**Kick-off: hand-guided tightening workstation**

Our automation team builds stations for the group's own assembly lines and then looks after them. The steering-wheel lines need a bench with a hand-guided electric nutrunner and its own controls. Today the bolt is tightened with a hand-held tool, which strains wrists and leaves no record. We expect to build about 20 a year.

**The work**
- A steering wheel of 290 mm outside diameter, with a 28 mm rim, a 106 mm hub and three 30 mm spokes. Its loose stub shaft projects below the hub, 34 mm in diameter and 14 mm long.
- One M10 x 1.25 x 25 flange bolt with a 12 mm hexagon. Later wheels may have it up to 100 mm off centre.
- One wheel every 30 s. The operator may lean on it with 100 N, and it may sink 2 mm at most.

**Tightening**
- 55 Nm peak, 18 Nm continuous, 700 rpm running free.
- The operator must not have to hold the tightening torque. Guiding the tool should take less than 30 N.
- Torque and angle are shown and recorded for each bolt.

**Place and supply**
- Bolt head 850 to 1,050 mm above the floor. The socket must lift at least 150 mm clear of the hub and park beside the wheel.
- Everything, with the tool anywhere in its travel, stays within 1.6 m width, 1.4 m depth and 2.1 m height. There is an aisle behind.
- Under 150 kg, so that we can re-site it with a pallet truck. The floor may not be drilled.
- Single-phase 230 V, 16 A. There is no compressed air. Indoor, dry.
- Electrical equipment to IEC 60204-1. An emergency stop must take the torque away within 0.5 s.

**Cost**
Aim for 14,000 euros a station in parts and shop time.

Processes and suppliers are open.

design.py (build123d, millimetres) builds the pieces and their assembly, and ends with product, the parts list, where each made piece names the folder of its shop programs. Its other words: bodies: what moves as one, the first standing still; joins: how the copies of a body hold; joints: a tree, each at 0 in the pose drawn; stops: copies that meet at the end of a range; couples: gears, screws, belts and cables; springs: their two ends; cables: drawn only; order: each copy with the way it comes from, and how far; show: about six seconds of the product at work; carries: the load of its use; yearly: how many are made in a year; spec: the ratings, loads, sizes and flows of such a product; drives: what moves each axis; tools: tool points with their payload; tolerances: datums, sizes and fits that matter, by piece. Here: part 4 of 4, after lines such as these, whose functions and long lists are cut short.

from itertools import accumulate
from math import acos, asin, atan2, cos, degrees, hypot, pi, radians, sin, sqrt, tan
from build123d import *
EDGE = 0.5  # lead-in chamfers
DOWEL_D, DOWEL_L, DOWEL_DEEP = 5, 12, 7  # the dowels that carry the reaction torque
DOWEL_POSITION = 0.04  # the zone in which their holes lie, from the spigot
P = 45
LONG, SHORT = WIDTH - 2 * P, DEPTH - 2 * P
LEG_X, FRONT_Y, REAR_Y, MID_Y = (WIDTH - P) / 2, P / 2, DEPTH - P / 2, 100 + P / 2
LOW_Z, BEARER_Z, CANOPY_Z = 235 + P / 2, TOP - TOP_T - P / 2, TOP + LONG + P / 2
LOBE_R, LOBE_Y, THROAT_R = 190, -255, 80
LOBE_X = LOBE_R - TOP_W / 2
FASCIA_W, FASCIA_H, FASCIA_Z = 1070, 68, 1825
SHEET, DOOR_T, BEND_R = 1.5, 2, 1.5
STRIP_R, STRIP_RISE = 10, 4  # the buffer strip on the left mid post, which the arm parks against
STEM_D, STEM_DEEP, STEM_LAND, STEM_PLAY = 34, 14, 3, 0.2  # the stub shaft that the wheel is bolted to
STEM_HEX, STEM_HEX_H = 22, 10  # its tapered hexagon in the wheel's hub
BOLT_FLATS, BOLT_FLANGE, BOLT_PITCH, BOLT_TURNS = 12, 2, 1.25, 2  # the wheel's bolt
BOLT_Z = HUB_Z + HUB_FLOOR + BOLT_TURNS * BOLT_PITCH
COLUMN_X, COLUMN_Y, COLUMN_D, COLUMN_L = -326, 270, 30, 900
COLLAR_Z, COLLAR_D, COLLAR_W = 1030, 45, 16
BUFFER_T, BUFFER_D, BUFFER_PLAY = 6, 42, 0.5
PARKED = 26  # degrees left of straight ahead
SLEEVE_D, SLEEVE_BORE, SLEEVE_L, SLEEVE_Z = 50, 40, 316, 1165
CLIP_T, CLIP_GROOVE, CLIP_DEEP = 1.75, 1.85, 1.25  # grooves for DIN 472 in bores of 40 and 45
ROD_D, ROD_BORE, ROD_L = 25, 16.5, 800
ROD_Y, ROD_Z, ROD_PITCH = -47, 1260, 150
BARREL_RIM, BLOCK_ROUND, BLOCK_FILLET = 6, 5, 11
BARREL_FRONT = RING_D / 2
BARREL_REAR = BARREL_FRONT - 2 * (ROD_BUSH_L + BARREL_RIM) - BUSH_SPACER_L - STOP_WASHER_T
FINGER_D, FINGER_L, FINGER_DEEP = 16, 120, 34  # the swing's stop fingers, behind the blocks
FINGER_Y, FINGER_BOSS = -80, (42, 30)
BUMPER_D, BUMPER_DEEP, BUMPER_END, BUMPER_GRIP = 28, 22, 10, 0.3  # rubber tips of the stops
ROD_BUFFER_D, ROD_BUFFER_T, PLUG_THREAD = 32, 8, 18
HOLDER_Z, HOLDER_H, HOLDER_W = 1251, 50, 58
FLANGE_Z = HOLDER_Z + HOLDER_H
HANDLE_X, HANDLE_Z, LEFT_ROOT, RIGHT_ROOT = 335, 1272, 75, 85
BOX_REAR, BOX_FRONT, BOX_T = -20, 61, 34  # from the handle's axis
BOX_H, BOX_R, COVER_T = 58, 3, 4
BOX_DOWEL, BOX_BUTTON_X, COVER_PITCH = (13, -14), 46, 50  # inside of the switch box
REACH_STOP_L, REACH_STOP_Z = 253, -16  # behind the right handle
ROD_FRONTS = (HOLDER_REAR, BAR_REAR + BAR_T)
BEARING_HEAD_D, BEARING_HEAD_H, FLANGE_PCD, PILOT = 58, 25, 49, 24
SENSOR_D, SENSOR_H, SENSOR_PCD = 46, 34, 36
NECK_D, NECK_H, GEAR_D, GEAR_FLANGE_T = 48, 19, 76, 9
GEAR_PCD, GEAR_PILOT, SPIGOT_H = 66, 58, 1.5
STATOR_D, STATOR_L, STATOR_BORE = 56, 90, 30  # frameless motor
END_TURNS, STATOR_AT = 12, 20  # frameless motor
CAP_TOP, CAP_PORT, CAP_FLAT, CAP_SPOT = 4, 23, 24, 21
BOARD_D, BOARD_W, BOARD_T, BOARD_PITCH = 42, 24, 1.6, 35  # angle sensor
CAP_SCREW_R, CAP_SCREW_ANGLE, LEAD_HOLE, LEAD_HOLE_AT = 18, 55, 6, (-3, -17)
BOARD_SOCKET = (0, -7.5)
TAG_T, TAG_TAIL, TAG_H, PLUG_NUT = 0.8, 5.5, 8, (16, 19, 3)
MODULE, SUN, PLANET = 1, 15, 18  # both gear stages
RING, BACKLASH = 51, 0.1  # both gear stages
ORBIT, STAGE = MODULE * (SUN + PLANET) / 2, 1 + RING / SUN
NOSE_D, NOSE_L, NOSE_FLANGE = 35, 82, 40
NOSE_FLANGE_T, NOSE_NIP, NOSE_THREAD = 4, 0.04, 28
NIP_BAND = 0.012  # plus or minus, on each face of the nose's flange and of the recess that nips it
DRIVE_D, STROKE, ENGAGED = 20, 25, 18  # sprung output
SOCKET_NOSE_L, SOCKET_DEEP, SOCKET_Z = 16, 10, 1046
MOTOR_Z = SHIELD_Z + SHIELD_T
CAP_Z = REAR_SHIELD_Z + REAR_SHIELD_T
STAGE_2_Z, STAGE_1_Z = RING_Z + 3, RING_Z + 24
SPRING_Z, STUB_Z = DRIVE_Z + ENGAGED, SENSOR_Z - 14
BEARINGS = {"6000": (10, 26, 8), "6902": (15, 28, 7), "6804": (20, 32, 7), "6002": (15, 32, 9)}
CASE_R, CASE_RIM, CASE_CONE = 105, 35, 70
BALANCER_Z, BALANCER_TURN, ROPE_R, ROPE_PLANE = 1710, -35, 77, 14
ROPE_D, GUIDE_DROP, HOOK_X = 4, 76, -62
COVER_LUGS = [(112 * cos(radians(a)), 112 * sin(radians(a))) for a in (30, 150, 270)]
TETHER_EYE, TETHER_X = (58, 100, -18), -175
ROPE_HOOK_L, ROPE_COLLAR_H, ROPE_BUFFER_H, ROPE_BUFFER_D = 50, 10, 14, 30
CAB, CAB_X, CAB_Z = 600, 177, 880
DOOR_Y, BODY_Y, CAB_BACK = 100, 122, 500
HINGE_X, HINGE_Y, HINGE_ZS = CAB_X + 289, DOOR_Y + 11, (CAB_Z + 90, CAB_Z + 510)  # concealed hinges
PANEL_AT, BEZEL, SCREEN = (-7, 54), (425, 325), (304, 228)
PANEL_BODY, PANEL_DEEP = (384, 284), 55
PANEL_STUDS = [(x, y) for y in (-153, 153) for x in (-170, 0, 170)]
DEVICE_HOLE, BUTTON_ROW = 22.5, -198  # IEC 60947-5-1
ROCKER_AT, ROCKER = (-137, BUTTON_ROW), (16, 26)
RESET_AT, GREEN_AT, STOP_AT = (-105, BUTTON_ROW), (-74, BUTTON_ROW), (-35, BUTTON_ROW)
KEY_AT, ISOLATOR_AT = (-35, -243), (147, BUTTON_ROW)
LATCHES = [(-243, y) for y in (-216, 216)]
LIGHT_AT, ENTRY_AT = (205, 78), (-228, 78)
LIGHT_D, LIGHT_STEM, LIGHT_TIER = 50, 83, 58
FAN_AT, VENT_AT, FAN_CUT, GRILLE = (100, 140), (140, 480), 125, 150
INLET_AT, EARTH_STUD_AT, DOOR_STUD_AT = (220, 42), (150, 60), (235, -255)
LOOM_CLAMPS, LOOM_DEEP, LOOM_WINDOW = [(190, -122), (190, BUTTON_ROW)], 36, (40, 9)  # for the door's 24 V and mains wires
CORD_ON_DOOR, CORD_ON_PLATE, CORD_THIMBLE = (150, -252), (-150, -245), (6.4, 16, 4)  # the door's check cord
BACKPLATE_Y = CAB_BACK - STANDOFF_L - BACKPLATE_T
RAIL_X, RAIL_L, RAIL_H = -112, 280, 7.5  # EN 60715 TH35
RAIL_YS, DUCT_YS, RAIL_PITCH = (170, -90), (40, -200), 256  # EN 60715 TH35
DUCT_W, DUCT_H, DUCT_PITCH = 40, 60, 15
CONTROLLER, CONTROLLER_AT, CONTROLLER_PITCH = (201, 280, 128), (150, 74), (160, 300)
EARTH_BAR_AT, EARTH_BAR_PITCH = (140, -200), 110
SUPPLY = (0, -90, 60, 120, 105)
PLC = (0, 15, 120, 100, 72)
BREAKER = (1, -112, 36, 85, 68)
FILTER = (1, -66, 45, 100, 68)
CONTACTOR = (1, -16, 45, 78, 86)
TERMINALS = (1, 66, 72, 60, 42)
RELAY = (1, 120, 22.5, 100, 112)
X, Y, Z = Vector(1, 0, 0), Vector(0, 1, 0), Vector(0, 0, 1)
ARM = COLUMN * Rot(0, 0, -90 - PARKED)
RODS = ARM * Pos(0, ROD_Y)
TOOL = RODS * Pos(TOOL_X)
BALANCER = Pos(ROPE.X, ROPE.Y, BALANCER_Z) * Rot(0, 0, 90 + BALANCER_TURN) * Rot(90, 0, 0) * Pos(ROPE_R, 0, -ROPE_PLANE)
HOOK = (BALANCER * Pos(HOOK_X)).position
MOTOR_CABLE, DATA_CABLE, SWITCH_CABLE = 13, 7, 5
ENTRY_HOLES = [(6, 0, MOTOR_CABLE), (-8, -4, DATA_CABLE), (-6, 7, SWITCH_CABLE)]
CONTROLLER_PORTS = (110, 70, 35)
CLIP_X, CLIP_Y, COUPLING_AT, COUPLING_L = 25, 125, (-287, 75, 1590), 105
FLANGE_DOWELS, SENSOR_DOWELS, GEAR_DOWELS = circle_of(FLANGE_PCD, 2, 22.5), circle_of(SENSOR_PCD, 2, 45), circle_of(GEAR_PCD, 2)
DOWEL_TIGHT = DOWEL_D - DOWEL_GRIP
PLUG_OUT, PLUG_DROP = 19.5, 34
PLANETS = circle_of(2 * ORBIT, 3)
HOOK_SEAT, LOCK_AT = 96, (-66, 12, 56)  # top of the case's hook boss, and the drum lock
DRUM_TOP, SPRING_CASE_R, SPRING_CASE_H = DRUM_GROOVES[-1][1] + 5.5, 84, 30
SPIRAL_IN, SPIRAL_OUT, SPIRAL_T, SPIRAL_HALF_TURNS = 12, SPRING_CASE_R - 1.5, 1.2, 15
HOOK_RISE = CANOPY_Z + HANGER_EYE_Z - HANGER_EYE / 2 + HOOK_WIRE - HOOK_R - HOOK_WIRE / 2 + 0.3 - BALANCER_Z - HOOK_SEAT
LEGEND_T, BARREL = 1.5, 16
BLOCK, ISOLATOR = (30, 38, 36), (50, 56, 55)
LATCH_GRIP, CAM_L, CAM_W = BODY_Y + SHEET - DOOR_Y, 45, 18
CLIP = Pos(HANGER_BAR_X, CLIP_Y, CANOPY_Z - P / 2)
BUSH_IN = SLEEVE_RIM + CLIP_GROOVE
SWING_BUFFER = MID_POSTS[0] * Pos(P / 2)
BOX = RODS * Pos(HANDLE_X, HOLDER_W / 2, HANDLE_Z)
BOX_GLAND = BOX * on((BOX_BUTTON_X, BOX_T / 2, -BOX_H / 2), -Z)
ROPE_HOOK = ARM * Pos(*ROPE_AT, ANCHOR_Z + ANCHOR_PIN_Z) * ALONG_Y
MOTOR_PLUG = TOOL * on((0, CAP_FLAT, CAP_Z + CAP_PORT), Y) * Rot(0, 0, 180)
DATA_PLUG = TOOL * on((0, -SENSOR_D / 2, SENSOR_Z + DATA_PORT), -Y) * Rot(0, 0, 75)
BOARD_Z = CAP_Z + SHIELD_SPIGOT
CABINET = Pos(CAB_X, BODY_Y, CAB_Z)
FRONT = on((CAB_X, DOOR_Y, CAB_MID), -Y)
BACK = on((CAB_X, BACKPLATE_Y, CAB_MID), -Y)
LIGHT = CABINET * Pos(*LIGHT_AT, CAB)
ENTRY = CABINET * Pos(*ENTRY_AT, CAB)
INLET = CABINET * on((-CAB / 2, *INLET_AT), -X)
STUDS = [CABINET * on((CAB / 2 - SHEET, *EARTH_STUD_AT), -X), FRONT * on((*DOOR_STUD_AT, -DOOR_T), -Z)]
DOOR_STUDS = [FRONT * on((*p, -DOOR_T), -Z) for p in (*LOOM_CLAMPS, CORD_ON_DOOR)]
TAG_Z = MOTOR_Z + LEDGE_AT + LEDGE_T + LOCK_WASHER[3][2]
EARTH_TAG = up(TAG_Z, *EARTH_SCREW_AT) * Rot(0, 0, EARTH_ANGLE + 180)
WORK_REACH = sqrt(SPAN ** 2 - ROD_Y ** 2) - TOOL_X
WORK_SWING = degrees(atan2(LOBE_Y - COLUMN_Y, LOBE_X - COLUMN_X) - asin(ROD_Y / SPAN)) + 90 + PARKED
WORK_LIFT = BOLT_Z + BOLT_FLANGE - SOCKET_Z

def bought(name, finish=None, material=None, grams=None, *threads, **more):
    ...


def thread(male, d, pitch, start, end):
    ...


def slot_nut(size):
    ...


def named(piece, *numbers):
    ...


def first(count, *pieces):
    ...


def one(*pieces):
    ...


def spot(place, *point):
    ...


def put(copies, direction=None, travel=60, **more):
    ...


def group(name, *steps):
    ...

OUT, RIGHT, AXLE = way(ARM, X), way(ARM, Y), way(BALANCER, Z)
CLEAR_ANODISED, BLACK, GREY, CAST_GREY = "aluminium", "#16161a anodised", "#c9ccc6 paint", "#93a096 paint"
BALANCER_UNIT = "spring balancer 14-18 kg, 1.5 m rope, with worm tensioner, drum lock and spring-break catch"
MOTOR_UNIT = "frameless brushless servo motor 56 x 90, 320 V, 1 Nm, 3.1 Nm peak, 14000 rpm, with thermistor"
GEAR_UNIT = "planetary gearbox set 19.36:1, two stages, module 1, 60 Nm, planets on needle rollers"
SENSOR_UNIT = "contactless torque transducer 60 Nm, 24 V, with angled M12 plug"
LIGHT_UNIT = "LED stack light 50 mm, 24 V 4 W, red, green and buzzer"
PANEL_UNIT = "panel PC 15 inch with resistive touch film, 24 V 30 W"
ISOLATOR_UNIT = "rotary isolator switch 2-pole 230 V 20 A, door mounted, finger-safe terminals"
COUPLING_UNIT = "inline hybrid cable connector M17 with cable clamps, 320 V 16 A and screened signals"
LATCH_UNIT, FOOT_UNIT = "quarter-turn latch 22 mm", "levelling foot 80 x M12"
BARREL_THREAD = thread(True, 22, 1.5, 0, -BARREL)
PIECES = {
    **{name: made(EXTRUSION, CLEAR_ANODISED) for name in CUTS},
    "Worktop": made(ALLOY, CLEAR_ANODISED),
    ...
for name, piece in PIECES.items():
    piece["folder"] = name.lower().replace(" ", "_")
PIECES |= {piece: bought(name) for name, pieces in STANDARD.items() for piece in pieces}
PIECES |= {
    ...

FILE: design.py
    "Foot stem": bought(FOOT_UNIT, "zinc steel", "steel", 90, thread(True, 12, 1.75, 19, 90)),
    "Worktop nut": slot_nut(8), "Canopy nut": slot_nut(8), "Guard nut": slot_nut(8), "Roof nut": slot_nut(6), "Small slot nut": slot_nut(5),
    # The wheel is polyurethane on a die-cast armature
    "Steering wheel": bought("steering wheel 290, the work", "#141614 plastic", "aluminium A380", 1200, prop=True),
    "Stub shaft": bought("stub shaft of the steering wheel, tapped M10x1.25, the work", "steel", "steel", 95,
                         thread(False, 10, BOLT_PITCH, STEM_HEX_H, -STEM_DEEP), prop=True),
    "Wheel bolt": bought("flange bolt M10x1.25 x 25, the work", "blackened steel", "steel", 25, thread(True, 10, BOLT_PITCH, 0, -25), prop=True),
    "Column collar": bought("set collar DIN 705 A30", "zinc steel", "steel", 105, thread(False, 8, 1.25, (15, 0, 8), (22.5, 0, 8))),
    "Tether thimble": bought("round rope thimble for M8, on a 3 mm safety tether", "blackened steel", "steel", 10),
    "Cable clip": bought("cable saddle clip", "black plastic", "PA6", 8),
    "Column bush": bought("slide-rotary ball bushing SRE30, 30 x 45 x 64, sealed", "steel", "steel", 330),
    "Column circlip": bought("circlip DIN 472 45", "blackened steel", "spring steel", 6, flexible=True),
    "Rod bush": bought("self-aligning linear ball bushing 25 x 40 x 58, sealed, C 3950 N, C0 2180 N", "steel", "steel", 110),
    "Stop washer": bought("support washer DIN 988 S 28 x 40 x 2", "blackened steel", "spring steel", 10),
    "Rod circlip": bought("circlip DIN 472 40", "blackened steel", "spring steel", 5, flexible=True),
    "Drive circlip": bought("circlip DIN 471 20", "blackened steel", "spring steel", 1, flexible=True),
    "Needle cup": bought("needle bearing HK2012", "steel", "steel", 14),
    "Lip seal": bought("shaft seal 17 x 25 x 4", "black rubber", "rubber NBR", 3),
    "Sealing washer": bought("sealing washer 28 x 37 x 2", "blackened steel", "steel", 7),
    "Start button": bought("push button switch M12, 24 V 1 A", "chrome", "stainless steel 304", 35, thread(True, 12, 1, 0, -8)),
    "Reverse button": bought("low push button switch M12, 24 V 1 A", "chrome", "stainless steel 304", 28, thread(True, 12, 1, 0, -8)),
    "Box gland": bought("cable gland M12x1.5, nickel-plated brass", "chrome", "brass", 18, thread(True, 12, 1.5, 0, -8)),

    "Balancer case": bought(BALANCER_UNIT, CAST_GREY, "aluminium A380", 950,
                            *[thread(False, 5, 0.8, (*p, -CASE_RIM), (*p, 14 - CASE_RIM)) for p in COVER_LUGS]),
    "Balancer cover": bought(BALANCER_UNIT, CAST_GREY, "aluminium A380", 300),
    "Balancer shaft": bought(BALANCER_UNIT, "steel", "steel", 260),
    "Balancer worm": bought(BALANCER_UNIT, "blackened steel", "steel", 45),
    "Drum lock": bought(BALANCER_UNIT, "#5a2a1c paint", "steel", 12),
    "Balancer drum": bought(BALANCER_UNIT, "aluminium", "aluminium A380", 620),
    "Spring case": bought(BALANCER_UNIT, "zinc steel", "steel", 480),
    "Spiral spring": bought(BALANCER_UNIT, "blackened steel", "spring steel", 520),
    "Drum bearing inner": bought(BALANCER_UNIT, "steel", "steel", 10),
    "Drum bearing outer": bought(BALANCER_UNIT, "steel", "steel", 20),
    "Swivel hook": bought(BALANCER_UNIT, "blackened steel", "steel", 60),
    "Rope hook": bought(BALANCER_UNIT, "brass", "steel", 60),
    "Rope collar": bought(BALANCER_UNIT, "white plastic", "PA6", 4),
    "Rope buffer": bought(BALANCER_UNIT, "black rubber", "rubber NBR", 6),

    "Stator": bought(MOTOR_UNIT, "copper", "electrical steel M270-35A", 1300),
    "Rotor": bought(MOTOR_UNIT, "steel", "steel", 340),
    "Ring gear": bought(GEAR_UNIT, "blackened steel", "steel", 660),
    "Sun": bought(GEAR_UNIT, "steel", "steel", 10),
    "First planet": bought(GEAR_UNIT, "steel", "steel", 15),
    "Second planet": bought(GEAR_UNIT, "steel", "steel", 23),
    "First carrier": bought(GEAR_UNIT, "steel", "steel", 100),
    "Output carrier": bought(GEAR_UNIT, "steel", "steel", 140),
    "Transducer body": bought(SENSOR_UNIT, "stainless steel", "stainless steel 304", 300),
    "Transducer shaft": bought(SENSOR_UNIT, "steel", "steel", 95),
    "Data plug": bought(SENSOR_UNIT, "black plastic", "PA6", 12),
    "Motor plug": bought("angled hybrid connector M17, 320 V 16 A and screened signals, earth bonded to the shell", "black plastic", "zinc", 60,
                         thread(True, 16, 1, 0, -10)),
    "Coupling socket": bought(COUPLING_UNIT, "black plastic", "PA6", 40),
    "Coupling nut": bought(COUPLING_UNIT, "white plastic", "PA6", 10),
    "Coupling plug": bought(COUPLING_UNIT, "#6b5a34 paint", "brass", 60),

    "Door gasket": bought("foam door gasket 14 x 8, self-adhesive", "black rubber", "foam", 40),
    "Touch panel": bought(PANEL_UNIT, "#b4b69c plastic", "PC-ABS V0", 4300, *[thread(True, 4, 0.7, (*p, 0), (*p, -8)) for p in PANEL_STUDS]),
    "Screen": bought(PANEL_UNIT, "#0c2e30 plastic", "PET", 200),
    "Legend holder": bought("legend holder 30 x 44", "black plastic", "PA6", 2),
    "Stop holder": bought("legend holder 30 x 44, yellow", "#e2c414 plastic", "PA6", 2),
    "Legend": bought("legend holder 30 x 44", "white plastic", "ABS", 0.2),
    "Stop legend": bought("legend holder 30 x 44, yellow", "white plastic", "ABS", 0.2),
    "Reset button": bought("push button head 22 mm, blue", "#1c4fa0 plastic", "PA6", 18, BARREL_THREAD),
    "Green button": bought("push button head 22 mm, green", "#14903c plastic", "PA6", 18, BARREL_THREAD),
    "Emergency stop": bought("emergency stop head 22 mm, latching mushroom, red", "#b01820 plastic", "PA6", 35, BARREL_THREAD),
    "Key switch": bought("key head 22 mm with two keys", "chrome", "zinc", 70, BARREL_THREAD),
    "Contact block": bought("switch contact block with fixing collar, two contacts, 24 V 3 A", "dark grey plastic", "PA6 V0", 35,
                            thread(False, 22, 1.5, 0, -BARREL)),
    "Rocker switch": bought("snap-in rocker switch 16 x 26, 24 V 3 A", "black plastic", "PA6 V0", 10),
    "Isolator plate": bought(ISOLATOR_UNIT, "#d8cc30 plastic", "PC V0", 30, BARREL_THREAD),
    "Isolator knob": bought(ISOLATOR_UNIT, "#c0201c plastic", "PC V0", 15),
    "Isolator": bought(ISOLATOR_UNIT, "dark grey plastic", "PA6 V0", 150),
    "Latch body": bought(LATCH_UNIT, "#b4b9aa paint", "zinc", 60, thread(True, 22, 1.5, 0, -BARREL)),
    "Latch insert": bought(LATCH_UNIT, "zinc steel", "zinc", 30, thread(False, 6, 1, -LATCH_GRIP - 3, 9 - LATCH_GRIP)),
    "Latch cam": bought("latch cam 45 mm, ramped", "zinc steel", "steel", 22),
    "Lock nut": bought("lock nut M22x1.5", "zinc steel", "steel", 10, thread(False, 22, 1.5, 0, 5)),
    "Entry nut": bought("lock nut M32x1.5", "black plastic", "PA6", 4, thread(False, 32, 1.5, 0, 6)),
    "Cable entry": bought("cable gland M32 for three cables, with strain relief", "black plastic", "PA6", 55, thread(True, 32, 1.5, 0, -10)),
    "Mains inlet": bought("mains inlet socket 230 V 16 A with earth, shrouded terminals", "black plastic", "PA6 V0", 45, thread(True, 22, 1.5, 0, -14)),
    "Earth stud": bought("weld stud M6x12 with earthing flange", "copper", "steel", 3.5, thread(True, 6, 1, 1, 12)),
    "Earth lug": bought("ring terminal M6, 4 mm2", "copper", "copper", 3),
    "Light foot": bought(LIGHT_UNIT, "#101c12 plastic", "PC", 110, thread(True, 22, 1.5, 0, -10)),
    "Green light": bought(LIGHT_UNIT, "#12a428 plastic", "PC", 45),
    "Red light": bought(LIGHT_UNIT, "#c40c10 plastic", "PC", 45),
    "Buzzer": bought(LIGHT_UNIT, "black plastic", "PC", 70),
    "Filter fan": bought("filter fan 150 x 150, 24 V 5 W, with finger guard", "#b9bcae plastic", "ABS V0", 480),
    "Outlet filter": bought("outlet filter grille 150 x 150", "#b9bcae plastic", "ABS V0", 160),
    "Device rail": bought("DIN rail TH35-7.5 x 280", "zinc steel", "steel", 95),
    "Wire duct": bought("slotted wiring duct 40 x 60 x 280", "grey plastic", "PVC", 85),
    "Controller": bought("tightening controller with servo drive, 230 V 1500 W peak, 16 A motor output, 24 V logic input, "
                         "24 V output for transducer and buttons, 5 V RS-422 encoder port, thermistor input, "
                         "quick stop with brake resistor, two-channel safe torque off", "#b8a468 paint", "aluminium", 6500),
    "Earth bar": bought("earth terminal bar, 6 ways", "brass", "brass", 150),
    "Power supply": bought("DIN rail power supply 230 V to 24 V 5 A", "aluminium", "aluminium", 620),
    "PLC": bought("PLC 24 V 8 W, 14 inputs, 10 outputs, Ethernet", "dark grey plastic", "PC-ABS V0", 420),
    "Terminals": bought("DIN rail terminal strip, 12 ways, for 24 V 5 A", "grey plastic", "PA6 V0", 140),
    "Breaker": bought("residual current circuit breaker RCBO 2-pole C16, 30 mA, 230 V, with terminal shrouds", "white plastic", "PA6 V0", 240),
    "Mains filter": bought("mains filter 230 V 16 A", "zinc steel", "steel", 450),
    "Contactor": bought("contactor 230 V 18 A, coil 24 V, with mirror contact", "dark grey plastic", "PA6 V0", 490),
    "Safety relay": bought("safety relay 24 V, two channels, manual reset, instant and delayed contacts", "yellow plastic", "PA6 V0", 190),
}

DOOR_DEVICES = [*one("Door", "Door gasket", "Touch panel", "Screen", "Reset button", "Green button", "Emergency stop", "Key switch", "Rocker switch",
                     "Isolator plate", "Isolator knob", "Isolator"), "Lock nut-5",
                *first(6, "Panel nut"), *first(2, "Legend holder", "Legend"), *one("Stop holder", "Stop legend"), *first(4, "Contact block"),
                *first(2, "Door lug", "Latch body", "Lock nut"), "Earth stud-2", "Earth lug-2", "Earth washer-2", "Earth nut-2",
                *first(3, "Door stud", "Stud nut"), *first(2, "Loom clamp"), "Cord thimble-1"]
BODIES = {
    "frame": one("Worktop"),
    "carriage": [*one("Sleeve", "Rope anchor", "Anchor pin", "Rope hook", "Rope collar", "Rope buffer"),
                 *first(2, "Column bush", "Column circlip", "Block key", "Arm block", "Bush spacer", "Stop finger", "Bumper", "Anchor screw"),
                 *first(2, "Stop washer"), *first(4, "Block screw", "Rod bush", "Rod circlip")],
    "arm": [*one("Tail plug", "Rod buffer", "Rod bar", "Tool holder", "Switch box", "Box dowel", "Switch cover", "Start button", "Reverse button",
                 "Box gland", "Handle spacer", "Handle ring"),
            *one("Reach stop", "Button nut", "Plug nut", "Earth tag", "Earth screw", "Wave spring"), "Bumper-3", *first(8, "Spindle dowel"),
            *one("Motor cap", "Motor plug", "Sensor board", "Rear shield", "Motor housing", "Stator", "Front shield", "Ring gear",
                 "Carrier bearing outer", "Gear flange", "Transducer body", "Data plug"),
            *one("Bearing head", "Nose", "Drive bearing outer", "Needle cup", "Sealing washer", "Nose cap", "Guide bush", "Lip seal"),
            *first(2, "Rod", "Bar screw", "Holder screw", "Cover screw", "Handle", "Handle screw", "Cap screw", "Board screw",
                   "Handle washer", "Cap washer", "Tag washer", "Rotor bearing outer"),
            *first(4, "Shield washer", "Shield screw", "Gear washer", "Gear screw", "Transducer screw", "Flange screw")],
    "spindle": one("Output carrier", "Carrier bearing inner", "Transducer shaft", "Drive sleeve", "Drive bearing inner", "Drive circlip",
                   "Output spring"),
    "output": one("Output shaft", "Socket", "Socket pin", "Socket ring"),
    "rotor": [*one("Rotor shaft", "Rotor", "Magnet cup", "Sensor magnet", "Sun"), *first(2, "Rotor bearing inner")],
    "first carrier": one("First carrier"),
    **{copy.lower(): [copy] for copy in first(3, "First planet", "Second planet")},
    "drum": [*one("Balancer drum", "Spring case", "Spiral spring"), *first(2, "Drum bearing outer")],
    "door": DOOR_DEVICES,
    **{f"latch {k}": [f"Latch insert-{k}", f"Latch cam-{k}", f"Cam screw-{k}"] for k in (1, 2)},
    "bolt": one("Wheel bolt"),
    "coupling": one("Coupling socket", "Coupling nut", "Coupling plug"),
}


def swing_to_strip():
    """The swing at which the rods' flank meets the buffer strip."""
    x, y = SWING_BUFFER.position.X + STRIP_RISE - COLUMN_X, MID_Y - COLUMN_Y
    return degrees(atan2(y, x) - asin((ROD_Y - ROD_D / 2 - STRIP_R) / hypot(x, y))) + 90 + PARKED


def swing_to_post():
    """The swing at which the fingers' bumpers meet the rear post."""
    behind = FINGER_L - FINGER_DEEP - BARREL_REAR + BUMPER_END - BUMPER_D / 2
    return degrees(acos((P / 2 - LEG_X + BUMPER_D / 2 - COLUMN_X) / hypot(behind, FINGER_Y)) + atan2(FINGER_Y, behind)) - 90 + PARKED


SWING = [int(100 * swing) / 100 for swing in (swing_to_strip(), swing_to_post())]
LIFT = [COLLAR_Z + COLLAR_W + BUFFER_T - (SLEEVE_Z + BUSH_IN - CLIP_T),
        BALANCER_Z - GUIDE_DROP - (ROPE_HOOK.position.Z + ROPE_HOOK_L + ROPE_COLLAR_H + ROPE_BUFFER_H)]
REACH = [BARREL_FRONT - (HANDLE_X + BOX_REAR - REACH_STOP_L - BUMPER_END), BARREL_REAR + BARREL_RIM - (ROD_FRONTS[1] - ROD_L + ROD_BUFFER_T)]
DOOR_OPENS = 102
AXIS = {"at": spot(TOOL, 0, 0, FLANGE_Z), "axis": [0, 0, 1]}
JOINTS = [
    {"name": "lift", "type": "turn-slide", "on": "frame", "moves": "carriage", "at": spot(ARM, 0, 0, ROD_Z), "axis": [0, 0, 1],
     "range": {"slide": LIFT, "turn": SWING}},
    {"name": "reach", "type": "slide", "on": "carriage", "moves": "arm", "at": spot(RODS, 0, 0, ROD_Z), "axis": list(OUT), "range": REACH},
    {"name": "spindle", "type": "hinge", "on": "arm", "moves": "spindle", **AXIS},
    {"name": "output", "type": "slide", "on": "spindle", "moves": "output", **AXIS, "range": [0, STROKE]},
    {"name": "rotor", "type": "hinge", "on": "arm", "moves": "rotor", **AXIS},
    {"name": "first carrier", "type": "hinge", "on": "arm", "moves": "first carrier", **AXIS},
    *[{"name": f"{stage} planet-{k}", "type": "hinge", "on": carrier, "moves": f"{stage} planet-{k}", "at": spot(TOOL, *p, z), "axis": [0, 0, 1]}
      for stage, carrier, z in (("first", "first carrier", STAGE_1_Z), ("second", "spindle", STAGE_2_Z)) for k, p in enumerate(PLANETS, 1)],
    {"name": "drum", "type": "hinge", "on": "frame", "moves": "drum", "at": spot(BALANCER), "axis": list(AXLE)},
    # The check cord comes taut at about 97 degrees, before the door meets the post
    {"name": "door", "type": "hinge", "on": "frame", "moves": "door", "at": [HINGE_X, HINGE_Y, HINGE_ZS[0]], "axis": [0, 0, 1],
     "range": [0, DOOR_OPENS], "after": {"latch 1": 90, "latch 2": 90}},
    # A stop inside each latch limits it to a quarter turn
    *[{"name": f"latch {k}", "type": "hinge", "on": "door", "moves": f"latch {k}", "at": spot(FRONT, *p, 0), "axis": [0, 1, 0]}
      for k, p in enumerate(LATCHES, 1)],
    {"name": "bolt", "type": "screw", "on": "frame", "moves": "bolt", "at": [LOBE_X, LOBE_Y, BOLT_Z], "axis": [0, 0, 1], "pitch": BOLT_PITCH,
     "range": [-360 * BOLT_TURNS, 360 * 16], "comes_out": True},
    # The coupling hangs free in the motor cable
    {"name": "coupling", "type": "hinge", "on": "frame", "moves": "coupling", "at": list(COUPLING_AT), "axis": [0, 0, 1], "slack": True},
]
COUPLES = [
    {"follows": "first carrier", "drive": "spindle", "ratio": STAGE, "between": one("First carrier", "Second planet"), "unit": True},
    {"follows": "rotor", "drive": "first carrier", "ratio": STAGE, "between": one("Sun", "First planet"), "unit": True},
    *[{"follows": f"{stage} planet-{k}", "drive": carrier, "ratio": -RING / PLANET, "between": [f"{stage.title()} planet-{k}", "Ring gear-1"],
       "unit": True}
      for stage, carrier in (("first", "first carrier"), ("second", "spindle")) for k in (1, 2, 3)],
    {"follows": "drum", "drive": "lift.slide", "ratio": -degrees(1 / ROPE_R), "between": one("Balancer drum", "Rope hook"), "cable": True},
]
STOPS_AT = [
    {"joint": "lift.slide", "at": LIFT[0], "between": one("Column circlip", "Column buffer")},
    {"joint": "lift.slide", "at": LIFT[1], "between": one("Rope buffer", "Balancer case")},
    {"joint": "lift.turn", "at": SWING[0], "between": one("Rod", "Swing buffer")},
    {"joint": "lift.turn", "at": SWING[1], "between": one("Bumper", "Rear post")},
    {"joint": "reach", "at": REACH[0], "between": ["Bumper-3", "Arm block-1"]},
    {"joint": "reach", "at": REACH[1], "between": ["Rod buffer-1", "Stop washer-2"]},
    {"joint": "output", "at": 0, "between": one("Output shaft", "Guide bush")},
    {"joint": "output", "at": STROKE, "between": one("Output shaft", "Drive sleeve")},
    {"joint": "door", "at": DOOR_OPENS, "between": ["Door-1", "Mid post-2"]},
]


def joined(how, *pairs):
    return [[a, b, how] for a, b in pairs]


def each_to(copies, other):
    return [(copy, other) for copy in copies]


# Threads of the column, the arm and the nutrunner are set with medium threadlocker; those with a serrated washer are earth bonds, and go in dry.
JOINS = [
    *joined("weld", *each_to([*one("Cabinet roof", "Cabinet floor", "Earth stud"), *first(2, "Body lug")], "Cabinet shell-1"),
            *each_to([*first(2, "Door lug"), *first(3, "Door stud"), "Earth stud-2"], "Door-1")),
    *joined("press", *each_to(first(4, "Clinch nut"), "Cabinet floor-1"), *each_to(first(4, "Standoff"), "Cabinet shell-1"),
            *zip(first(2, "Hinge pin"), first(2, "Body lug")), *each_to(first(2, "Nest dowel"), "Worktop-1"),
            *each_to(first(2, "Spindle dowel"), "Tool holder-1"), *each_to(named("Spindle dowel", 3, 4), "Bearing head-1"),
            *each_to(named("Spindle dowel", 5, 6, 7, 8), "Gear flange-1"),
            *each_to(first(2, "Rotor bearing inner"), "Rotor shaft-1"),
            one("Carrier bearing inner", "Output carrier"), one("Drive bearing inner", "Drive sleeve"),
            one("Needle cup", "Nose"), *each_to(one("Guide bush", "Lip seal"), "Nose cap-1"),
            *zip(first(3, "Bumper"), [*first(2, "Stop finger"), "Reach stop-1"])),
    *joined("glue", one("Stator", "Motor housing"), *each_to(one("Rotor", "Magnet cup", "Sun"), "Rotor shaft-1"), one("Sensor magnet", "Magnet cup"),
            one("Carrier bearing outer", "Gear flange"), one("Rotor bearing outer", "Front shield"), *zip(first(2, "Stop finger"), first(2, "Arm block")),
            one("Door gasket", "Door"), one("Screen", "Touch panel"),
            one("Column buffer", "Column collar"), one("Rod buffer", "Tail plug")),
    *joined("clamp", *each_to(first(2, "Arm block"), "Sleeve-1"), *each_to(first(2, "Rod"), "Rod bar-1")),
    *joined("snap", *each_to(one("Filter fan", "Outlet filter"), "Cabinet shell-1"), one("Rocker switch", "Door"), one("Socket ring", "Socket"),
            *each_to(one("Power supply", "PLC"), "Device rail-1"),
            *each_to(one("Terminals", "Breaker", "Mains filter", "Contactor", "Safety relay"), "Device rail-2")),
    *joined("linked", one("Swivel hook", "Hanger"), one("Rope hook", "Anchor pin")),
    *joined("rests", one("Stub shaft", "Locator"), one("Steering wheel", "Nest"), one("Steering wheel", "Locator")),
]


def railed(rail, bolts, direction):
    """A rail with a bolt started in each end."""
    return [put([rail]), put(named("Joint bolt", bolts), -direction, 30), put(named("Joint bolt", bolts + 1), direction, 30)]


def slid_in(rail, bolts, direction, travel):
    return [group(rail, *railed(rail, bolts, direction)), put(["@" + rail], Z, travel)]


ORDER = [
    put(first(2, "Front leg", "Rear post")),
    *[step for k in (1, 2, 3, 4) for step in (group(f"foot {k}", put([f"Foot stem-{k}", f"Foot pad-{k}"]), put([f"Foot nut-{k}"], Z, 60)),
            put([f"@foot {k}"], -Z, 40))],
    *slid_in("Low rail-1", 1, X, 650), *slid_in("Low rail-2", 3, X, 1660), *slid_in("Cross rail-1", 5, Y, 1660), *slid_in("Cross rail-2", 7, Y, 1660),
    *slid_in("Side bearer-1", 17, Y, 1080), *slid_in("Side bearer-2", 19, Y, 1080),
    group("bearers", put(first(2, "Bearer rail")), group("column bearer", *railed("Cross rail-3", 9, Y)), put(["@column bearer"], -X, 190),
          put(named("Worktop nut", 2, 6), -X, 350), put(named("Worktop nut", 1, 5), -X, 50), put(named("Worktop nut", 3, 7), X, 350),
          put(named("Worktop nut", 4, 8), X, 50),
          put(named("Joint bolt", 13, 15), -X, 30), put(named("Joint bolt", 14, 16), X, 30)),
    put(["@bearers"], Z, 1080),
    put(one("Worktop"), path=[[0, 0, 5], [0, -80, 0], [0, 0, 40]]), put(first(8, "Worktop screw"), Z, 30),
    put(first(2, "Nest dowel"), Z, 20),
    group("nest", put(one("Nest")), put(first(2, "Reaction stop"), Z, 20), put(first(2, "Stop screw"), Z, 50), put(one("Locator"), Z, 20),
          put(first(3, "Locator screw"), Z, 25)),
    put(["@nest"], Z, 20), put(first(4, "Nest screw"), -Z, 35),
    put(one("Column foot"), Z, 20), put(first(4, "Column bolt"), Z, 60), put(first(4, "Column washer"), -Z, 20), put(first(4, "Column nut"), -Z, 20),
    put(one("Column"), Z, 40), put(one("Foot set screw"), -Y, 50), put(one("Column collar"), Z, 750), put(one("Collar screw"), Y, 15),
    put(one("Column buffer"), Z, 730),

    group("carriage", put(one("Sleeve")), put(one("Column bush"), -Z, 75), put(["Column bush-2"], Z, 75), put(one("Column circlip"), -Z, 10),
          put(["Column circlip-2"], Z, 10),
          put(first(2, "Block key"), OUT, 10), put(one("Arm block"), -Z, 130), put(["Arm block-2"], Z, 105), put(named("Rod circlip", 1, 3), OUT, 12),
          put(named("Rod bush", 1, 3), -OUT, 160), put(first(2, "Bush spacer"), -OUT, 100), put(named("Rod bush", 2, 4), -OUT, 70),
          put(first(2, "Stop washer"), -OUT, 12),
          put(named("Rod circlip", 2, 4), -OUT, 12), put(first(2, "Stop finger"), -OUT, 40), put(first(2, "Bumper"), -OUT, 25),
          put(one("Rope anchor"), Z, 50), put(first(2, "Anchor screw"), Z, 60)),
    put(["@carriage"], Z, 620),
    put(first(2, "Rod"), -OUT, 480), put(one("Rod buffer"), -OUT, 15), put(one("Tail plug"), -OUT, 30),
    group("bar", put(one("Rod bar")), put(first(2, "Bar screw"), -RIGHT, 55), put(one("Tool holder"), OUT, 20), put(first(2, "Spindle dowel"), Z, 10),
          put(first(2, "Holder screw"), -OUT, 45)),
    put(["@bar"], OUT, 45), put(first(4, "Block screw"), RIGHT, 35),

    group("nutrunner", put(one("Gear flange")), put(named("Spindle dowel", 5, 6), -Z, 10), put(named("Spindle dowel", 7, 8), Z, 10),
          group("carrier", put(one("Output carrier")), put(one("Carrier bearing inner", "Carrier bearing outer"), -Z, 45)), put(["@carrier"], Z, 50),
          put(one("Transducer body", "Transducer shaft", "Data plug"), -Z, 20),
          group("bearing head", put(one("Bearing head")), put(named("Spindle dowel", 3, 4), Z, 10)), put(["@bearing head"], -Z, 20),
          put(first(4, "Transducer screw"), -Z, 75),
          put(one("Ring gear"), Z, 25), put(first(3, "Second planet"), Z, 40), put(one("First carrier"), Z, 40),
          put(first(3, "First planet"), Z, 20),
          group("motor", put(one("Motor housing")), put(one("Stator"), -Z, 135),
                group("rotor", put(one("Rotor shaft")), put(one("Rotor"), Z, 130), put(["Rotor bearing inner-2", "Rotor bearing outer-2"], Z, 20),
                      put(one("Magnet cup"), Z, 10), put(one("Sensor magnet"), Z, 10),
                      put(one("Rotor bearing inner", "Rotor bearing outer"), -Z, 30), put(one("Front shield"), -Z, 30), put(one("Sun"), -Z, 15)),
                put(one("Tag washer"), Z, 15), put(one("Earth tag"), Z, 15), put(["Tag washer-2"], Z, 15), put(one("Earth screw"), Z, 20),
                put(["@rotor"], -Z, 160), put(one("Wave spring"), Z, 10), put(one("Rear shield"), Z, 20), put(first(4, "Shield washer"), Z, 10),
                put(first(4, "Shield screw"), Z, 20), put(one("Sensor board"), Z, 10), put(first(2, "Board screw"), Z, 10),
                group("cap", put(one("Motor cap")), put(one("Motor plug"), RIGHT, 15),
                      put(one("Plug nut"), path=[spot(Location(), *(RIGHT * -9)), [0, 0, -40]])), put(["@cap"], Z, 40),
                put(first(2, "Cap washer"), Z, 10), put(first(2, "Cap screw"), Z, 50)),
          put(["@motor"], Z, 20), put(first(4, "Gear washer"), -Z, 10), put(first(4, "Gear screw"), -Z, 70)),
    group("nose", put(one("Nose")), put(one("Needle cup"), Z, 65),
          group("drive", put(one("Drive sleeve")), put(one("Drive bearing inner", "Drive bearing outer"), -Z, 70), put(one("Drive circlip"), -Z, 60)),
          put(["@drive"], Z, 70)),
    put(["@nose"], Z, 90), put(["@nutrunner"], Z, 30), put(first(4, "Flange screw"), -Z, 110), put(one("Output spring"), -Z, 100),
    group("output", put(one("Nose cap")), put(one("Guide bush"), Z, 30), put(one("Lip seal"), -Z, 10), put(one("Sealing washer"), Z, 15),
          put(one("Output shaft"), Z, 160)),
    put(["@output"], -Z, 50), put(one("Socket"), -Z, 20), put(one("Socket pin"), OUT, 25), put(one("Socket ring"), -Z, 40),
    put(one("Box dowel"), RIGHT, 12),
    group("switch box", put(one("Switch box")), put(one("Reverse button"), Z, 20), put(one("Box gland"), -Z, 12),
          group("cover", put(one("Switch cover")), put(one("Start button"), OUT, 20), put(one("Button nut"), -OUT, 15)), put(["@cover"], OUT, 15),
          put(first(2, "Cover screw"), OUT, 12), put(one("Reach stop"), -OUT, 20), put(["Bumper-3"], -OUT, 25)),
    put(["@switch box"], RIGHT, 15), put(one("Handle ring"), RIGHT, 15), put(["Handle-2"], RIGHT, 15), put(["Handle washer-2"], RIGHT, 115),
    put(["Handle screw-2"], RIGHT, 200),
    put(one("Handle spacer"), -RIGHT, 15), put(one("Handle"), -RIGHT, 15), put(one("Handle washer"), -RIGHT, 115), put(one("Handle screw"), -RIGHT, 200),
    group("head", put(one("Column head")), put(one("Head plate"), Z, 10), put(first(4, "Head screw"), Z, 30)), put(["@head"], Z, 140),

    group("cabinet", put(one("Cabinet shell")), put(first(4, "Standoff"), Y, 20),
          group("floor", put(one("Cabinet floor")), put(first(4, "Clinch nut"), Z, 10)),
          put(one("Cabinet roof"), Z, 40), put(["@floor"], -Z, 40), put(first(2, "Body lug"), -Y, 30), put(one("Earth stud"), -X, 15),
          put(one("Earth lug"), -X, 15), put(one("Earth washer"), -X, 15), put(one("Earth nut"), -X, 15),
          group("backplate", put(one("Backplate")), put([*first(2, "Device rail", "Wire duct"), *one("Controller", "Earth bar")], -Y, 20),
                put(first(2, "Bar washer"), -Y, 25), put(first(14, "Device screw"), -Y, 25),
                put(["Cord thimble-2"], -Y, 10), put(one("Cord screw"), -Y, 20), put(["Stud nut-4"], Y, 15),
                put(one("Power supply", "PLC", "Terminals", "Breaker", "Mains filter", "Contactor", "Safety relay"), -Y, 20)),
          put(["@backplate"], -Y, 400), put(first(4, "Backplate screw"), -Y, 20),
          put(one("Filter fan"), -X, 50), put(one("Outlet filter"), X, 20), put(one("Mains inlet"), -X, 40),
          put(["Lock nut-4"], path=[[75, 0, 0], [0, 0, 20], [0, -280, 0]]),
          put(one("Cable entry"), Z, 15), put(one("Entry nut"), -Z, 15), put(one("Light foot", "Green light", "Red light", "Buzzer"), Z, 15),
          put(["Lock nut-3"], -Z, 15),
          group("door", put(one("Door")), put(first(2, "Door lug"), Y, 20), put([*first(3, "Door stud"), "Earth stud-2"], Y, 15),
                put([*first(2, "Loom clamp"), "Cord thimble-1"], Y, 15), put(first(3, "Stud nut"), Y, 15), put(["Earth lug-2"], Y, 15),
                put(["Earth washer-2"], Y, 15), put(["Earth nut-2"], Y, 15), put(one("Door gasket"), Y, 20),
                put(one("Touch panel", "Screen"), -Y, 60), put(first(6, "Panel nut"), Y, 10), put(first(2, "Legend holder", "Legend") + one("Stop holder", "Stop legend"), -Y, 10),
                put(one("Reset button", "Green button", "Emergency stop", "Key switch", "Rocker switch"), -Y, 25),
                put(first(4, "Contact block"), Y, 20),
                put(one("Isolator plate", "Isolator knob"), -Y, 20), put(["Lock nut-5"], Y, 20), put(one("Isolator"), Y, 20),
                put(first(2, "Latch body", "Latch insert"), -Y, 30), put(first(2, "Lock nut"), Y, 30), put(first(2, "Latch cam"), Y, 10),
                put(first(2, "Cam screw"), Y, 15)),
          put(["@door"], path=[[20, 0, 0], [0, -90, 0]]),
          *[put([f"Hinge pin-{k}"], path=[[0, 0, lift], [0, 8, 0], [20, 0, 0]]) for k, lift in ((1, -18), (2, 18))]),
    put(first(4, "Cabinet spacer"), Z, 10), put(["@cabinet"], Z, 20), put(first(4, "Bond washer"), -Z, 10), put(first(4, "Cabinet screw"), -Z, 35),

    group("canopy", put(first(2, "Canopy rail")),
          group("hanger bar", put(["Cross rail-4"]), put(["Canopy nut-3"], Y, 140), put(["Canopy nut-2"], -Y, 200),
                put(["Small slot nut-3"], -Y, 100), put(["Canopy nut-4"], Y, 70), put(["Canopy nut-5"], Y, 45),
                put(["Joint bolt-11"], -Y, 30), put(["Joint bolt-12"], Y, 30)),
          put(["@hanger bar"], -X, 160), put(named("Roof nut", 2, 5) + one("Canopy nut") + ["Canopy nut-6"], -X, 500),
          put(named("Roof nut", 1, 4) + one("Small slot nut"), -X, 330),
          put(named("Roof nut", 3, 6) + ["Small slot nut-2"], X, 330), put(named("Joint bolt", 21, 23), -X, 30),
          put(named("Joint bolt", 22, 24), X, 30),
          *[step for k, fitted in ((1, [put(one("Swing buffer"), -Z, LONG + 10)]), (2, [])) for step in (
              group(f"canopy side {k}", put([f"Canopy arm-{k}"]), put([f"Joint bolt-{24 + k}"], Y, 30),
                    group(f"mid post {k}", put([f"Mid post-{k}"]), put([f"Joint bolt-{26 + k}"], Z, 30), *fitted),
                    put([f"@mid post {k}"], -Y, 150)),
              put([f"@canopy side {k}"], Y, 60))]),
    put(["@canopy"], Z, 60), put(first(2, "Post screw"), -Z, 80), put(first(2, "Head bolt"), -Z, 30), put(first(2, "Head set screw"), -X, 25),
    group("balancer", put([*one("Balancer case", "Balancer cover", "Balancer shaft", "Balancer worm", "Drum lock", "Balancer drum", "Spring case",
                                "Spiral spring", "Swivel hook"), *first(2, "Drum bearing inner", "Drum bearing outer")]),
          put(first(3, "Balancer screw"), -AXLE, 20), put(one("Hanger"), -Y, 40,
                  turn={"at": [HOOK.X, HOOK.Y, BALANCER_Z + HOOK_SEAT + HOOK_RISE], "axis": [1, 0, 0], "angle": 110})),
    put(["@balancer"], path=[[130, 0, 0], [0, -130, 0], [0, 0, 480]]), put(first(2, "Hanger screw"), X, 20), put(one("Tether thimble"), -Z, 8),
    put(["Hanger screw-3"], -Z, 20),
    put(one("Rope hook", "Rope collar", "Rope buffer"), Z, 30), put(one("Anchor pin"), -OUT, 40),
    put(one("Cable clip"), -Z, 10), put(one("Clip screw"), -Z, 15), put(one("Coupling socket", "Coupling nut", "Coupling plug"), -Y, 40),
    put(first(4, "Guard nut"), Z, 780), put(one("Rear guard"), Y, 350), put(first(2, "Guard screw"), -X, 20),
    put(named("Guard screw", 3, 4), X, 20),
    put(one("Roof pane"), Z, 20), put(first(6, "Roof washer"), Z, 10), put(first(6, "Roof screw"), Z, 20),
    put(one("Fascia"), -Y, 25), put(one("Fascia bolt") + first(2, "Fascia screw"), -Y, 15),
    put(one("Stub shaft"), Z, 20), put(one("Steering wheel"), Z, 30), put(one("Wheel bolt"), Z, 45),
]


def hung(body, place, *points):
    return [(body, (place * Pos(*p)).position) for p in points]


def cable(d, finish, points):
    """A free run through its points."""
    spots = [p for _, p in points]
    legs = [(b - a) for a, b in zip(spots, spots[1:])]
    ways = [legs[0], *[a.normalized() * b.length + b.normalized() * a.length for a, b in zip(legs, legs[1:])], legs[-1]]
    return {"d": d, "finish": finish, "through": [[body, [round(v, 1) for v in p], [round(v, 3) for v in w.normalized()]]
            for (body, p), w in zip(points, ways)]}


def wire(d, finish, points):
    """A dressed run: straight between its corners, which are bent to a little over three diameters."""
    entry = lambda body, p, w: [body, [round(v, 1) for v in p], [round(v, 3) for v in w]]
    ways = [(b - a).normalized() for (_, a), (_, b) in zip(points, points[1:])]
    through = [entry(*points[0], ways[0])]
    for (body, corner), a, b in zip(points[1:], ways, ways[1:]):
        back = 3.2 * d * tan(radians(a.get_angle(b)) / 2)
        through += [entry(body, corner - a * back, a), entry(body, corner + b * back, b)]
    return {"d": d, "finish": finish, "through": [*through, entry(*points[-1], ways[-1])]}


def inside(*points):
    return hung("frame", BACK, *points)


def terminal(device, side, x, depth):
    rail, _, _, height, _ = device
    return RAIL_X + x, RAIL_YS[rail] + side * height / 2, depth


def linked(a, b, y):
    return inside(a, (a[0], y, a[2]), (b[0], y, b[2]), b)


def to_controller(a, y):
    return inside(a, (a[0], y, a[2]), (CONTROLLER_AT[0] - CONTROLLER[0] / 2, y, a[2]))


def through_clamp(lead, turn, *onward):
    """From a door device's terminal along the door, through its loom clamp, and in a free loop to the backplate."""
    points = [p if len(p) == 3 else (*p, -LOOM_DEEP) for p in (*lead, (turn, lead[-1][1]))]
    return hung("door", FRONT, *points) + inside(*onward)


def from_door(lead, turn, end):
    """On through the lower duct to a device on the rail."""
    return through_clamp(lead, turn, (turn, DUCT_YS[1], end[2]), (end[0], DUCT_YS[1], end[2]), end)

def from_isolator(k, *onward):
    """A mains cable of the door isolator: through its own clamp, then under the lower 24 V duct to the left."""
    low = DUCT_YS[1] - 32 - 9 * k
    return through_clamp([(ISOLATOR_SIDE, BUTTON_ROW + 5 - 10 * k)], 250, (250, low, 50), (RAIL_X - 120, low, 50), *onward)


def lane(k):
    """The height of the k-th wire in the upper loom clamp."""
    return LOOM_CLAMPS[0][1] + 5.5 * (3 - k)


def off_block(at, k):
    return [(at[0], at[1] + BLOCK[1] / 2), (at[0], lane(k))]


def to_roof(k, ahead):
    """From the controller up through the roof's gland."""
    x, y, _ = ENTRY_HOLES[k]
    port, under = (CONTROLLER_AT[0] - CONTROLLER[0] / 2 - 25, CONTROLLER_AT[1] + CONTROLLER_PORTS[k], 105), BACKPLATE_Y - BODY_Y - ENTRY_AT[1] + ahead
    return inside(port, (port[0] - 30, *port[1:]), (ENTRY_AT[0] + 130, port[1] + 2, under - 100),
                  (ENTRY_AT[0] + 32, port[1] + 26, under - 20)) + hung("frame", ENTRY, (x, y, -40), (x, y, -12), (x, y, 12), (x, y, 36))


WORLD = Location()
MOTOR_RUN = (to_roof(0, 0) + hung("frame", WORLD, (-52, 200, 1569), (-78, 198, 1628), (-121, 195, 1686), (-176, 192, 1736), (-236, 190, 1778),
                                  (-288, 180, 1808))
             + hung("frame", CLIP, (CLIP_X + 7, 14, -11), (CLIP_X + 7, -14, -11))
             + hung("frame", WORLD, (-317, 70, 1800), (-300, 66, 1760))
             + hung("coupling", Pos(COUPLING_AT), (0, 0, COUPLING_L + 15), (0, 0, COUPLING_L)))
MOTOR_TAIL = (hung("coupling", Pos(COUPLING_AT), (0, 0, -90), (0, 0, -102))
             + hung("arm", WORLD, (-302, 68, 1452), (-334, 52, 1412), (-374, 32, 1378), (-412, 12, 1364), (-450, -15, 1387), (-480, -45, 1445),
                    (-493, -64, 1512))
             + hung("arm", MOTOR_PLUG, (0, -PLUG_DROP - 20, PLUG_OUT), (0, -PLUG_DROP, PLUG_OUT)))
DATA_RUN = (to_roof(1, 4) + hung("frame", WORLD, (-66, 194, 1580), (-92, 188, 1635), (-132, 182, 1682), (-184, 178, 1728), (-242, 174, 1768),
                                 (-303, 168, 1796))
            + hung("frame", CLIP, (CLIP_X - 4, 14, -14), (CLIP_X - 4, -14, -14))
            + hung("frame", WORLD, (-323, 14, 1783), (-307, -34, 1733), (-280, -47, 1668), (-258, -25, 1612), (-254, 23, 1561))
            + hung("arm", WORLD, (-270, 85, 1505), (-306, 116, 1450), (-344, 121, 1411), (-383, 113, 1376), (-409, 96, 1349), (-428, 67, 1321))
            + hung("arm", TOOL, (-94, 47, 1302), (-62, 42, 1309), (-39, 36, 1324), (-35, 12, 1340), (-36, -8, 1345), (-31, -26, 1344))
            + hung("arm", DATA_PLUG, (0, 16, 10), (0, 14, 10)))
SWITCH_RUN = (to_roof(2, -4) + hung("frame", WORLD, (-62, 210, 1575), (-86, 209, 1630), (-126, 207, 1684), (-180, 205, 1734), (-242, 203, 1774),
                                    (-308, 186, 1808))
              + hung("frame", CLIP, (CLIP_X - 11, 14, -10), (CLIP_X - 11, -14, -10))
              + hung("frame", WORLD, (-331, 30, 1789), (-319, -9, 1741), (-291, -19, 1667), (-270, 33, 1575))
              + hung("arm", WORLD, (-277, 109, 1505), (-309, 131, 1452), (-347, 134, 1412), (-385, 126, 1377), (-411, 108, 1349), (-427, 72, 1314))
              + hung("arm", TOOL, (-104, 64, 1268), (-78, 60, 1200), (-48, 54, 1158), (-14, 48, 1172))
              + hung("arm", BOX_GLAND, (0, 0, 42), (0, 0, 22), (0, 0, -8), (0, 0, -BOX_H / 2 + 4.5)))
MAINS, CONTROL, EARTH = "black rubber", "grey plastic", "#9ab428 plastic"
REVERSE_COMMON = [(BOX_BUTTON_X + 5, 3), (BOX_BUTTON_X, 3), (BOX_BUTTON_X, BOX_H / 2 - 14)]  # 24 V, looped from the start button
REVERSE_SIGNAL = [(BOX_BUTTON_X - 1.5, -4.5), (BOX_BUTTON_X - 3, BOX_H / 2 - 14)]  # a core of the switch lead
PLUG_BACK, PORT_Z, INLET_DEEP = CAP_FLAT - 10, CAP_Z + CAP_PORT, BACKPLATE_Y - BODY_Y - INLET_AT[0]
ISOLATOR_SIDE, PANEL_FOOT = ISOLATOR_AT[0] + ISOLATOR[0] / 2, PANEL_AT[1] - PANEL_BODY[1] / 2
CORD_ON_FLOOR = [(150, -290, 285), (230, -294, 210), (130, -294, 130), (-20, -294, 110), (-120, -280, 60)]
LUG_ENDS = [(0, -20, 4), (0, -42, 4)]
EARTH_WAYS = [(EARTH_BAR_AT[0] + (k - 2.5) * DUCT_PITCH, EARTH_BAR_AT[1] + 6, 14) for k in range(6)]
CONTROLLER_EARTH = (EARTH_WAYS[3][0], CONTROLLER_AT[1] - CONTROLLER[1] / 2, 62)

# Supply rails
#   230 V 16 A, from the mains inlet: door isolator, C16 breaker with 30 mA residual current trip; then the 24 V supply and,
#     through filter and contactor, the controller (2.5 mm2). Mains runs in sheathed cable from device to device, on the left
#     of the lower rail and outside the ducts' runs; the terminal strip carries only 24 V. The door opens only with the latch key.
#   320 V link in the controller: the spindle motor, 12 A peak, by the 13 mm cable (1.5 mm2), which also carries its earth and,
#     in screened pairs, the thermistor and 5 V 0.2 A and the RS-422 signals (A, B, index, absolute angle) of the sensor board
#   24 V 5 A, from the power supply by the terminals: PLC 0.4 A, touch panel 1.3 A, safety relay 0.1 A, contactor coil 0.3 A,
#     fan 0.2 A, stack light 0.2 A, controller logic 1 A; from the controller's 24 V output, transducer and thumb buttons 0.2 A
# Inputs and outputs
#   torque transducer: controller, 7 mm cable; start and reverse buttons: controller, 5 mm lead; thermistor: controller
#   emergency stop: both channels of the safety relay. Its instant contact calls the drive's quick stop, which brakes the rotor
#     in 25 ms; 0.1 s later its delayed contacts open both safe-torque-off inputs and the contactor, whose mirror contact it reads
#   reset button: the safety relay's reset, by the terminals; green, key and rocker switches: PLC by the terminals
#   stack light and buzzer: PLC outputs; touch panel: Ethernet to the PLC
# Earth
#   inlet, shell, door and backplate: earth bar; bench and column: serrated washers under the cabinet's screws and the column's nuts
#   controller, filter and 24 V supply: each by its own 2.5 mm2 lead from the earth bar to its earth terminal
#   nutrunner: from the controller by the motor cable's earth core, on its own screw in the motor housing, between two serrated washers;
#     cap, shields, gearbox, holder and handles: from the housing through joint faces and threads that are masked from anodising
CABLES = [
    cable(MOTOR_CABLE, MAINS, MOTOR_RUN),
    cable(MOTOR_CABLE, MAINS, MOTOR_TAIL),
    cable(DATA_CABLE, MAINS, DATA_RUN),
    cable(SWITCH_CABLE, "#b9c2b4 plastic", SWITCH_RUN),
    *[wire(1.5, CONTROL, hung("arm", BOX, *[(x, BOX_T / 2, z) for x, z in lead])) for lead in (REVERSE_COMMON, REVERSE_SIGNAL)],
    wire(2, EARTH, hung("arm", TOOL, (5, PLUG_BACK, PORT_Z)) + hung("arm", EARTH_TAG, (TAG_TAIL, 0, PORT_Z - TAG_Z), (TAG_TAIL, 0, TAG_H))),
    wire(5, "red plastic", hung("arm", TOOL, (LEAD_HOLE_AT[0], PLUG_BACK, PORT_Z + 3), (*LEAD_HOLE_AT, PORT_Z + 3),
                                (*LEAD_HOLE_AT, MOTOR_Z + STATOR_AT + STATOR_L + END_TURNS))),
    wire(3, CONTROL, hung("arm", TOOL, (0, PLUG_BACK, PORT_Z - 4), (*BOARD_SOCKET, PORT_Z - 4), (*BOARD_SOCKET, BOARD_Z + BOARD_T))),
    cable(ROPE_D, "steel", hung("drum", BALANCER, (-ROPE_R, 0, ROPE_PLANE)) + hung("frame", BALANCER, (-ROPE_R, -GUIDE_DROP / 3, ROPE_PLANE))
          + hung("carriage", ROPE_HOOK, (0, 0, ROPE_HOOK_L))),
    cable(3, "steel", hung("frame", BALANCER, TETHER_EYE, (TETHER_EYE[0], TETHER_EYE[1], 10))
          + hung("frame", WORLD, (TETHER_X - 22, REAR_Y - 20, CANOPY_Z - 42), (TETHER_X - 6, REAR_Y - 9, CANOPY_Z - P / 2 - 3))),
    wire(7, MAINS, from_isolator(1, (RAIL_X - 120, INLET_AT[1] - CAB / 2, INLET_DEEP)) + hung("frame", INLET, (0, 0, -34))),
    wire(7, MAINS, from_isolator(0, terminal(BREAKER, -1, -120, 50))),
    wire(7, MAINS, linked(terminal(BREAKER, 1, -105, 50), terminal(FILTER, 1, -60, 50), -15)),
    wire(7, MAINS, inside(terminal(FILTER, 1, -75, 30), terminal(SUPPLY, -1, -75, 30))),
    wire(7, MAINS, linked(terminal(FILTER, -1, -75, 42), terminal(CONTACTOR, -1, -30, 42), -168)),
    wire(7, MAINS, to_controller(terminal(CONTACTOR, 1, -15, 62), 0)),
    wire(5, CONTROL, inside(terminal(SUPPLY, 1, -75, 30), (RAIL_X - 75, 250, 30), (RAIL_X + 90, 250, 30), terminal(TERMINALS, 1, 90, 30))),
    wire(7, CONTROL, linked(terminal(TERMINALS, 1, 60, 28), terminal(PLC, -1, 0, 28), DUCT_YS[0])),
    wire(5, CONTROL, linked(terminal(TERMINALS, 1, 75, 18), terminal(RELAY, 1, 120, 18), -10)),
    wire(5, CONTROL, to_controller(terminal(TERMINALS, 1, 75, 13), DUCT_YS[0] - 10)),
    wire(5, "yellow plastic", to_controller(terminal(RELAY, 1, 120, 38), DUCT_YS[0])),
    wire(4, CONTROL, linked(terminal(RELAY, -1, 120, 16), terminal(CONTACTOR, -1, 0, 16), -160)),
    wire(5, CONTROL, to_controller(terminal(PLC, -1, 45, 22), DUCT_YS[0] + 10)),
    wire(5, "yellow plastic", from_door(off_block(STOP_AT, 5), 228, terminal(RELAY, -1, 120, 55))),
    wire(4, CONTROL, from_door(off_block(GREEN_AT, 4), 232, terminal(TERMINALS, -1, 90, 26))),
    wire(4, CONTROL, from_door(off_block(RESET_AT, 3), 240, terminal(TERMINALS, -1, 75, 32))),
    wire(4, CONTROL, from_door([(KEY_AT[0] + BLOCK[0] / 2, KEY_AT[1]), (10, KEY_AT[1]), (10, lane(6))], 226, terminal(TERMINALS, -1, 60, 26))),
    wire(4, CONTROL, from_door([(*ROCKER_AT, -20), ROCKER_AT, (ROCKER_AT[0], lane(2))], 236, terminal(TERMINALS, -1, 45, 37))),
    wire(5, CONTROL, from_door([(60, PANEL_FOOT), (60, lane(1))], 244, terminal(TERMINALS, -1, 45, 30))),
    wire(5, "blue plastic", through_clamp([(90, PANEL_FOOT), (90, lane(0))], 240, (240, -112, 52), (38, -112, 52), (38, 90, 52),
            (RAIL_X + 15, 90, 52), terminal(PLC, -1, 15, 52))),
    wire(6, CONTROL, hung("frame", LIGHT, (0, 0, LIGHT_STEM - 8), (0, 0, -32)) + inside((RAIL_X, 268, 52), terminal(PLC, 1, 0, 52))),
    wire(4, CONTROL, hung("frame", CABINET, (-CAB / 2 + 45, FAN_AT[0] + 55, FAN_AT[1] + 58), (-CAB / 2 + 68, FAN_AT[0] + 55, FAN_AT[1] + 58))
         + inside((RAIL_X - 120, DUCT_YS[0], 75), (RAIL_X - 120, DUCT_YS[0], 14), (RAIL_X + 45, DUCT_YS[0], 14), terminal(TERMINALS, 1, 45, 14))),
    wire(4, EARTH, hung("frame", INLET, (0, 6, -34))
         + inside(*[(RAIL_X - 135, INLET_AT[1] - CAB / 2 - 6, z) for z in (INLET_DEEP, 14)], (RAIL_X - 135, -228, 14), (EARTH_WAYS[0][0], -228, 14),
                  (EARTH_WAYS[0][0], EARTH_BAR_AT[1] - 6, 14))),
    wire(4, EARTH, inside(EARTH_WAYS[5], (EARTH_WAYS[5][0], -150, 14), (CAB / 2 - SHEET - 3, -150, BACKPLATE_Y - BODY_Y - EARTH_STUD_AT[0]))
         + hung("frame", STUDS[0], LUG_ENDS[0])),
    wire(4, EARTH, hung("door", STUDS[1], *LUG_ENDS)
         + inside((DOOR_STUD_AT[0], -224, 14), (EARTH_WAYS[4][0], -224, 14), (EARTH_WAYS[4][0], EARTH_BAR_AT[1] - 6, 14))),
    wire(4, EARTH, inside(EARTH_WAYS[3], (CONTROLLER_EARTH[0], -170, 14), (CONTROLLER_EARTH[0], -122, CONTROLLER_EARTH[2]), CONTROLLER_EARTH)),
    wire(4, EARTH, linked(EARTH_WAYS[2], terminal(FILTER, -1, -60, 14), -168)),
    wire(4, EARTH, inside(EARTH_WAYS[1], (EARTH_WAYS[1][0], -175, 14)) + linked((RAIL_X - 150, -175, 14), terminal(SUPPLY, -1, -90, 14), 90)),
    cable(2, "steel", hung("door", DOOR_STUDS[2], (-9, 0, 3), (-9, 4, 40)) + inside(*CORD_ON_FLOOR, (CORD_ON_PLATE[0] + 9, CORD_ON_PLATE[1], 2))),
]


def dowelled(face, register, *patterns, also=()):
    """Dowel holes (places, height) that are held to a joint face and the register in it."""
    return {"general": "ISO 2768-mK", "datums": [face, register],
            "features": [{"at": [*p, z], "d": DOWEL_TIGHT, "size": "H7", "position": DOWEL_POSITION}
                         for places, z in patterns for p in places] + list(also)}


def nip_faces(*faces):
    """The faces (radius, height) that set how hard the nose's flange is nipped."""
    return [{"at": [0, r, z], "place": NIP_BAND} for r, z in faces]


GEAR_FACE, DOWEL_MID, NIP_R = NECK_H + GEAR_FLANGE_T, DOWEL_DEEP / 2, (NOSE_D + NOSE_FLANGE) / 4
TOLERANCES = {
    "Gear flange": dowelled([0, GEAR_PCD / 2, GEAR_FACE], [0, GEAR_PILOT / 2, GEAR_FACE + EDGE],
                            (SENSOR_DOWELS, DOWEL_MID), (GEAR_DOWELS, GEAR_FACE - DOWEL_MID)),
    "Bearing head": dowelled([0, SENSOR_D / 2, BEARING_HEAD_H], [0, 0, BEARING_HEAD_H - DOWEL_MID],
                             (FLANGE_DOWELS, DOWEL_MID), (SENSOR_DOWELS, BEARING_HEAD_H - DOWEL_MID),
                             also=nip_faces((FLANGE_PCD / 2, 0), (NIP_R, NOSE_FLANGE_T - NOSE_NIP))),
    "Nose": {"general": "ISO 2768-mK", "datums": [[0, NIP_R, NOSE_L + NOSE_FLANGE_T], [0, BEARINGS["6804"][1] / 2, NOSE_L + NOSE_FLANGE_T / 2]],
             "features": nip_faces((NIP_R, NOSE_L), (NIP_R, NOSE_L + NOSE_FLANGE_T))},
    "Tool holder": dowelled([0, FLANGE_PCD / 2, HOLDER_H], [0, 0, HOLDER_H / 2], (FLANGE_DOWELS, HOLDER_H - DOWEL_MID)),
}

product = {
    "name": "Hand-guided tightening workstation",
    "yearly": 20,
    "pieces": PIECES,
    "bodies": BODIES,
    "joins": JOINS,
    "joints": JOINTS,
    "stops": STOPS_AT,
    "couples": COUPLES,
    "springs": [{"copy": "Output spring-1", "from": ["spindle", spot(TOOL, 0, 0, STUB_Z)], "to": ["output", spot(TOOL, 0, 0, SPRING_Z)]},
                {"copy": "Spiral spring-1", "from": ["frame", spot(BALANCER, SPIRAL_IN, 0, -SPRING_CASE_H / 2)],
                 "to": ["drum", spot(BALANCER, -SPIRAL_OUT, 0, -SPRING_CASE_H / 2)]}],
    "drives": [{"joint": "spindle", "by": one("Stator", "Rotor"), "rated": 18, "peak": 55, "speed": 4200, "brake": False}],
    "tools": [{"on": "Socket-1", "at": spot(TOOL, 0, 0, SOCKET_Z), "payload_kg": 0.5}],
    "cables": CABLES,
    "order": ORDER,
    "tolerances": TOLERANCES,
    "carries": [{"on": one("Nest"), "newtons": 100}],
    "show": [
        {"move": {"lift.slide": 40, "lift.turn": 12}, "seconds": 0.7},
        {"move": {"lift.turn": WORK_SWING, "reach": WORK_REACH}, "seconds": 1},
        {"move": {"lift.slide": WORK_LIFT}, "seconds": 0.9},
        {"move": {"lift.slide": WORK_LIFT - 12, "output": 12}, "seconds": 0.3},
        {"move": {"spindle": -360 * BOLT_TURNS, "bolt": -360 * BOLT_TURNS, "output": 12 - BOLT_TURNS * BOLT_PITCH}, "seconds": 1.5, "steady": True},
        {"move": {"lift.slide": WORK_LIFT - BOLT_TURNS * BOLT_PITCH, "output": 0}, "seconds": 0.3},
        {"move": {"lift.slide": 40}, "seconds": 0.7},
        {"move": {"lift.turn": 12, "reach": 0}, "seconds": 0.7},
        {"move": {"lift.slide": 0, "lift.turn": 0}, "seconds": 0.5},
    ],
    "spec": {
        "grams": 141000,
        "size": [None, None, FASCIA_Z + FASCIA_H],
        "volts": 230,
        "watts": 1600,
        "loads": [{"joint": "spindle", "newton_metres": 55}],
    },
}
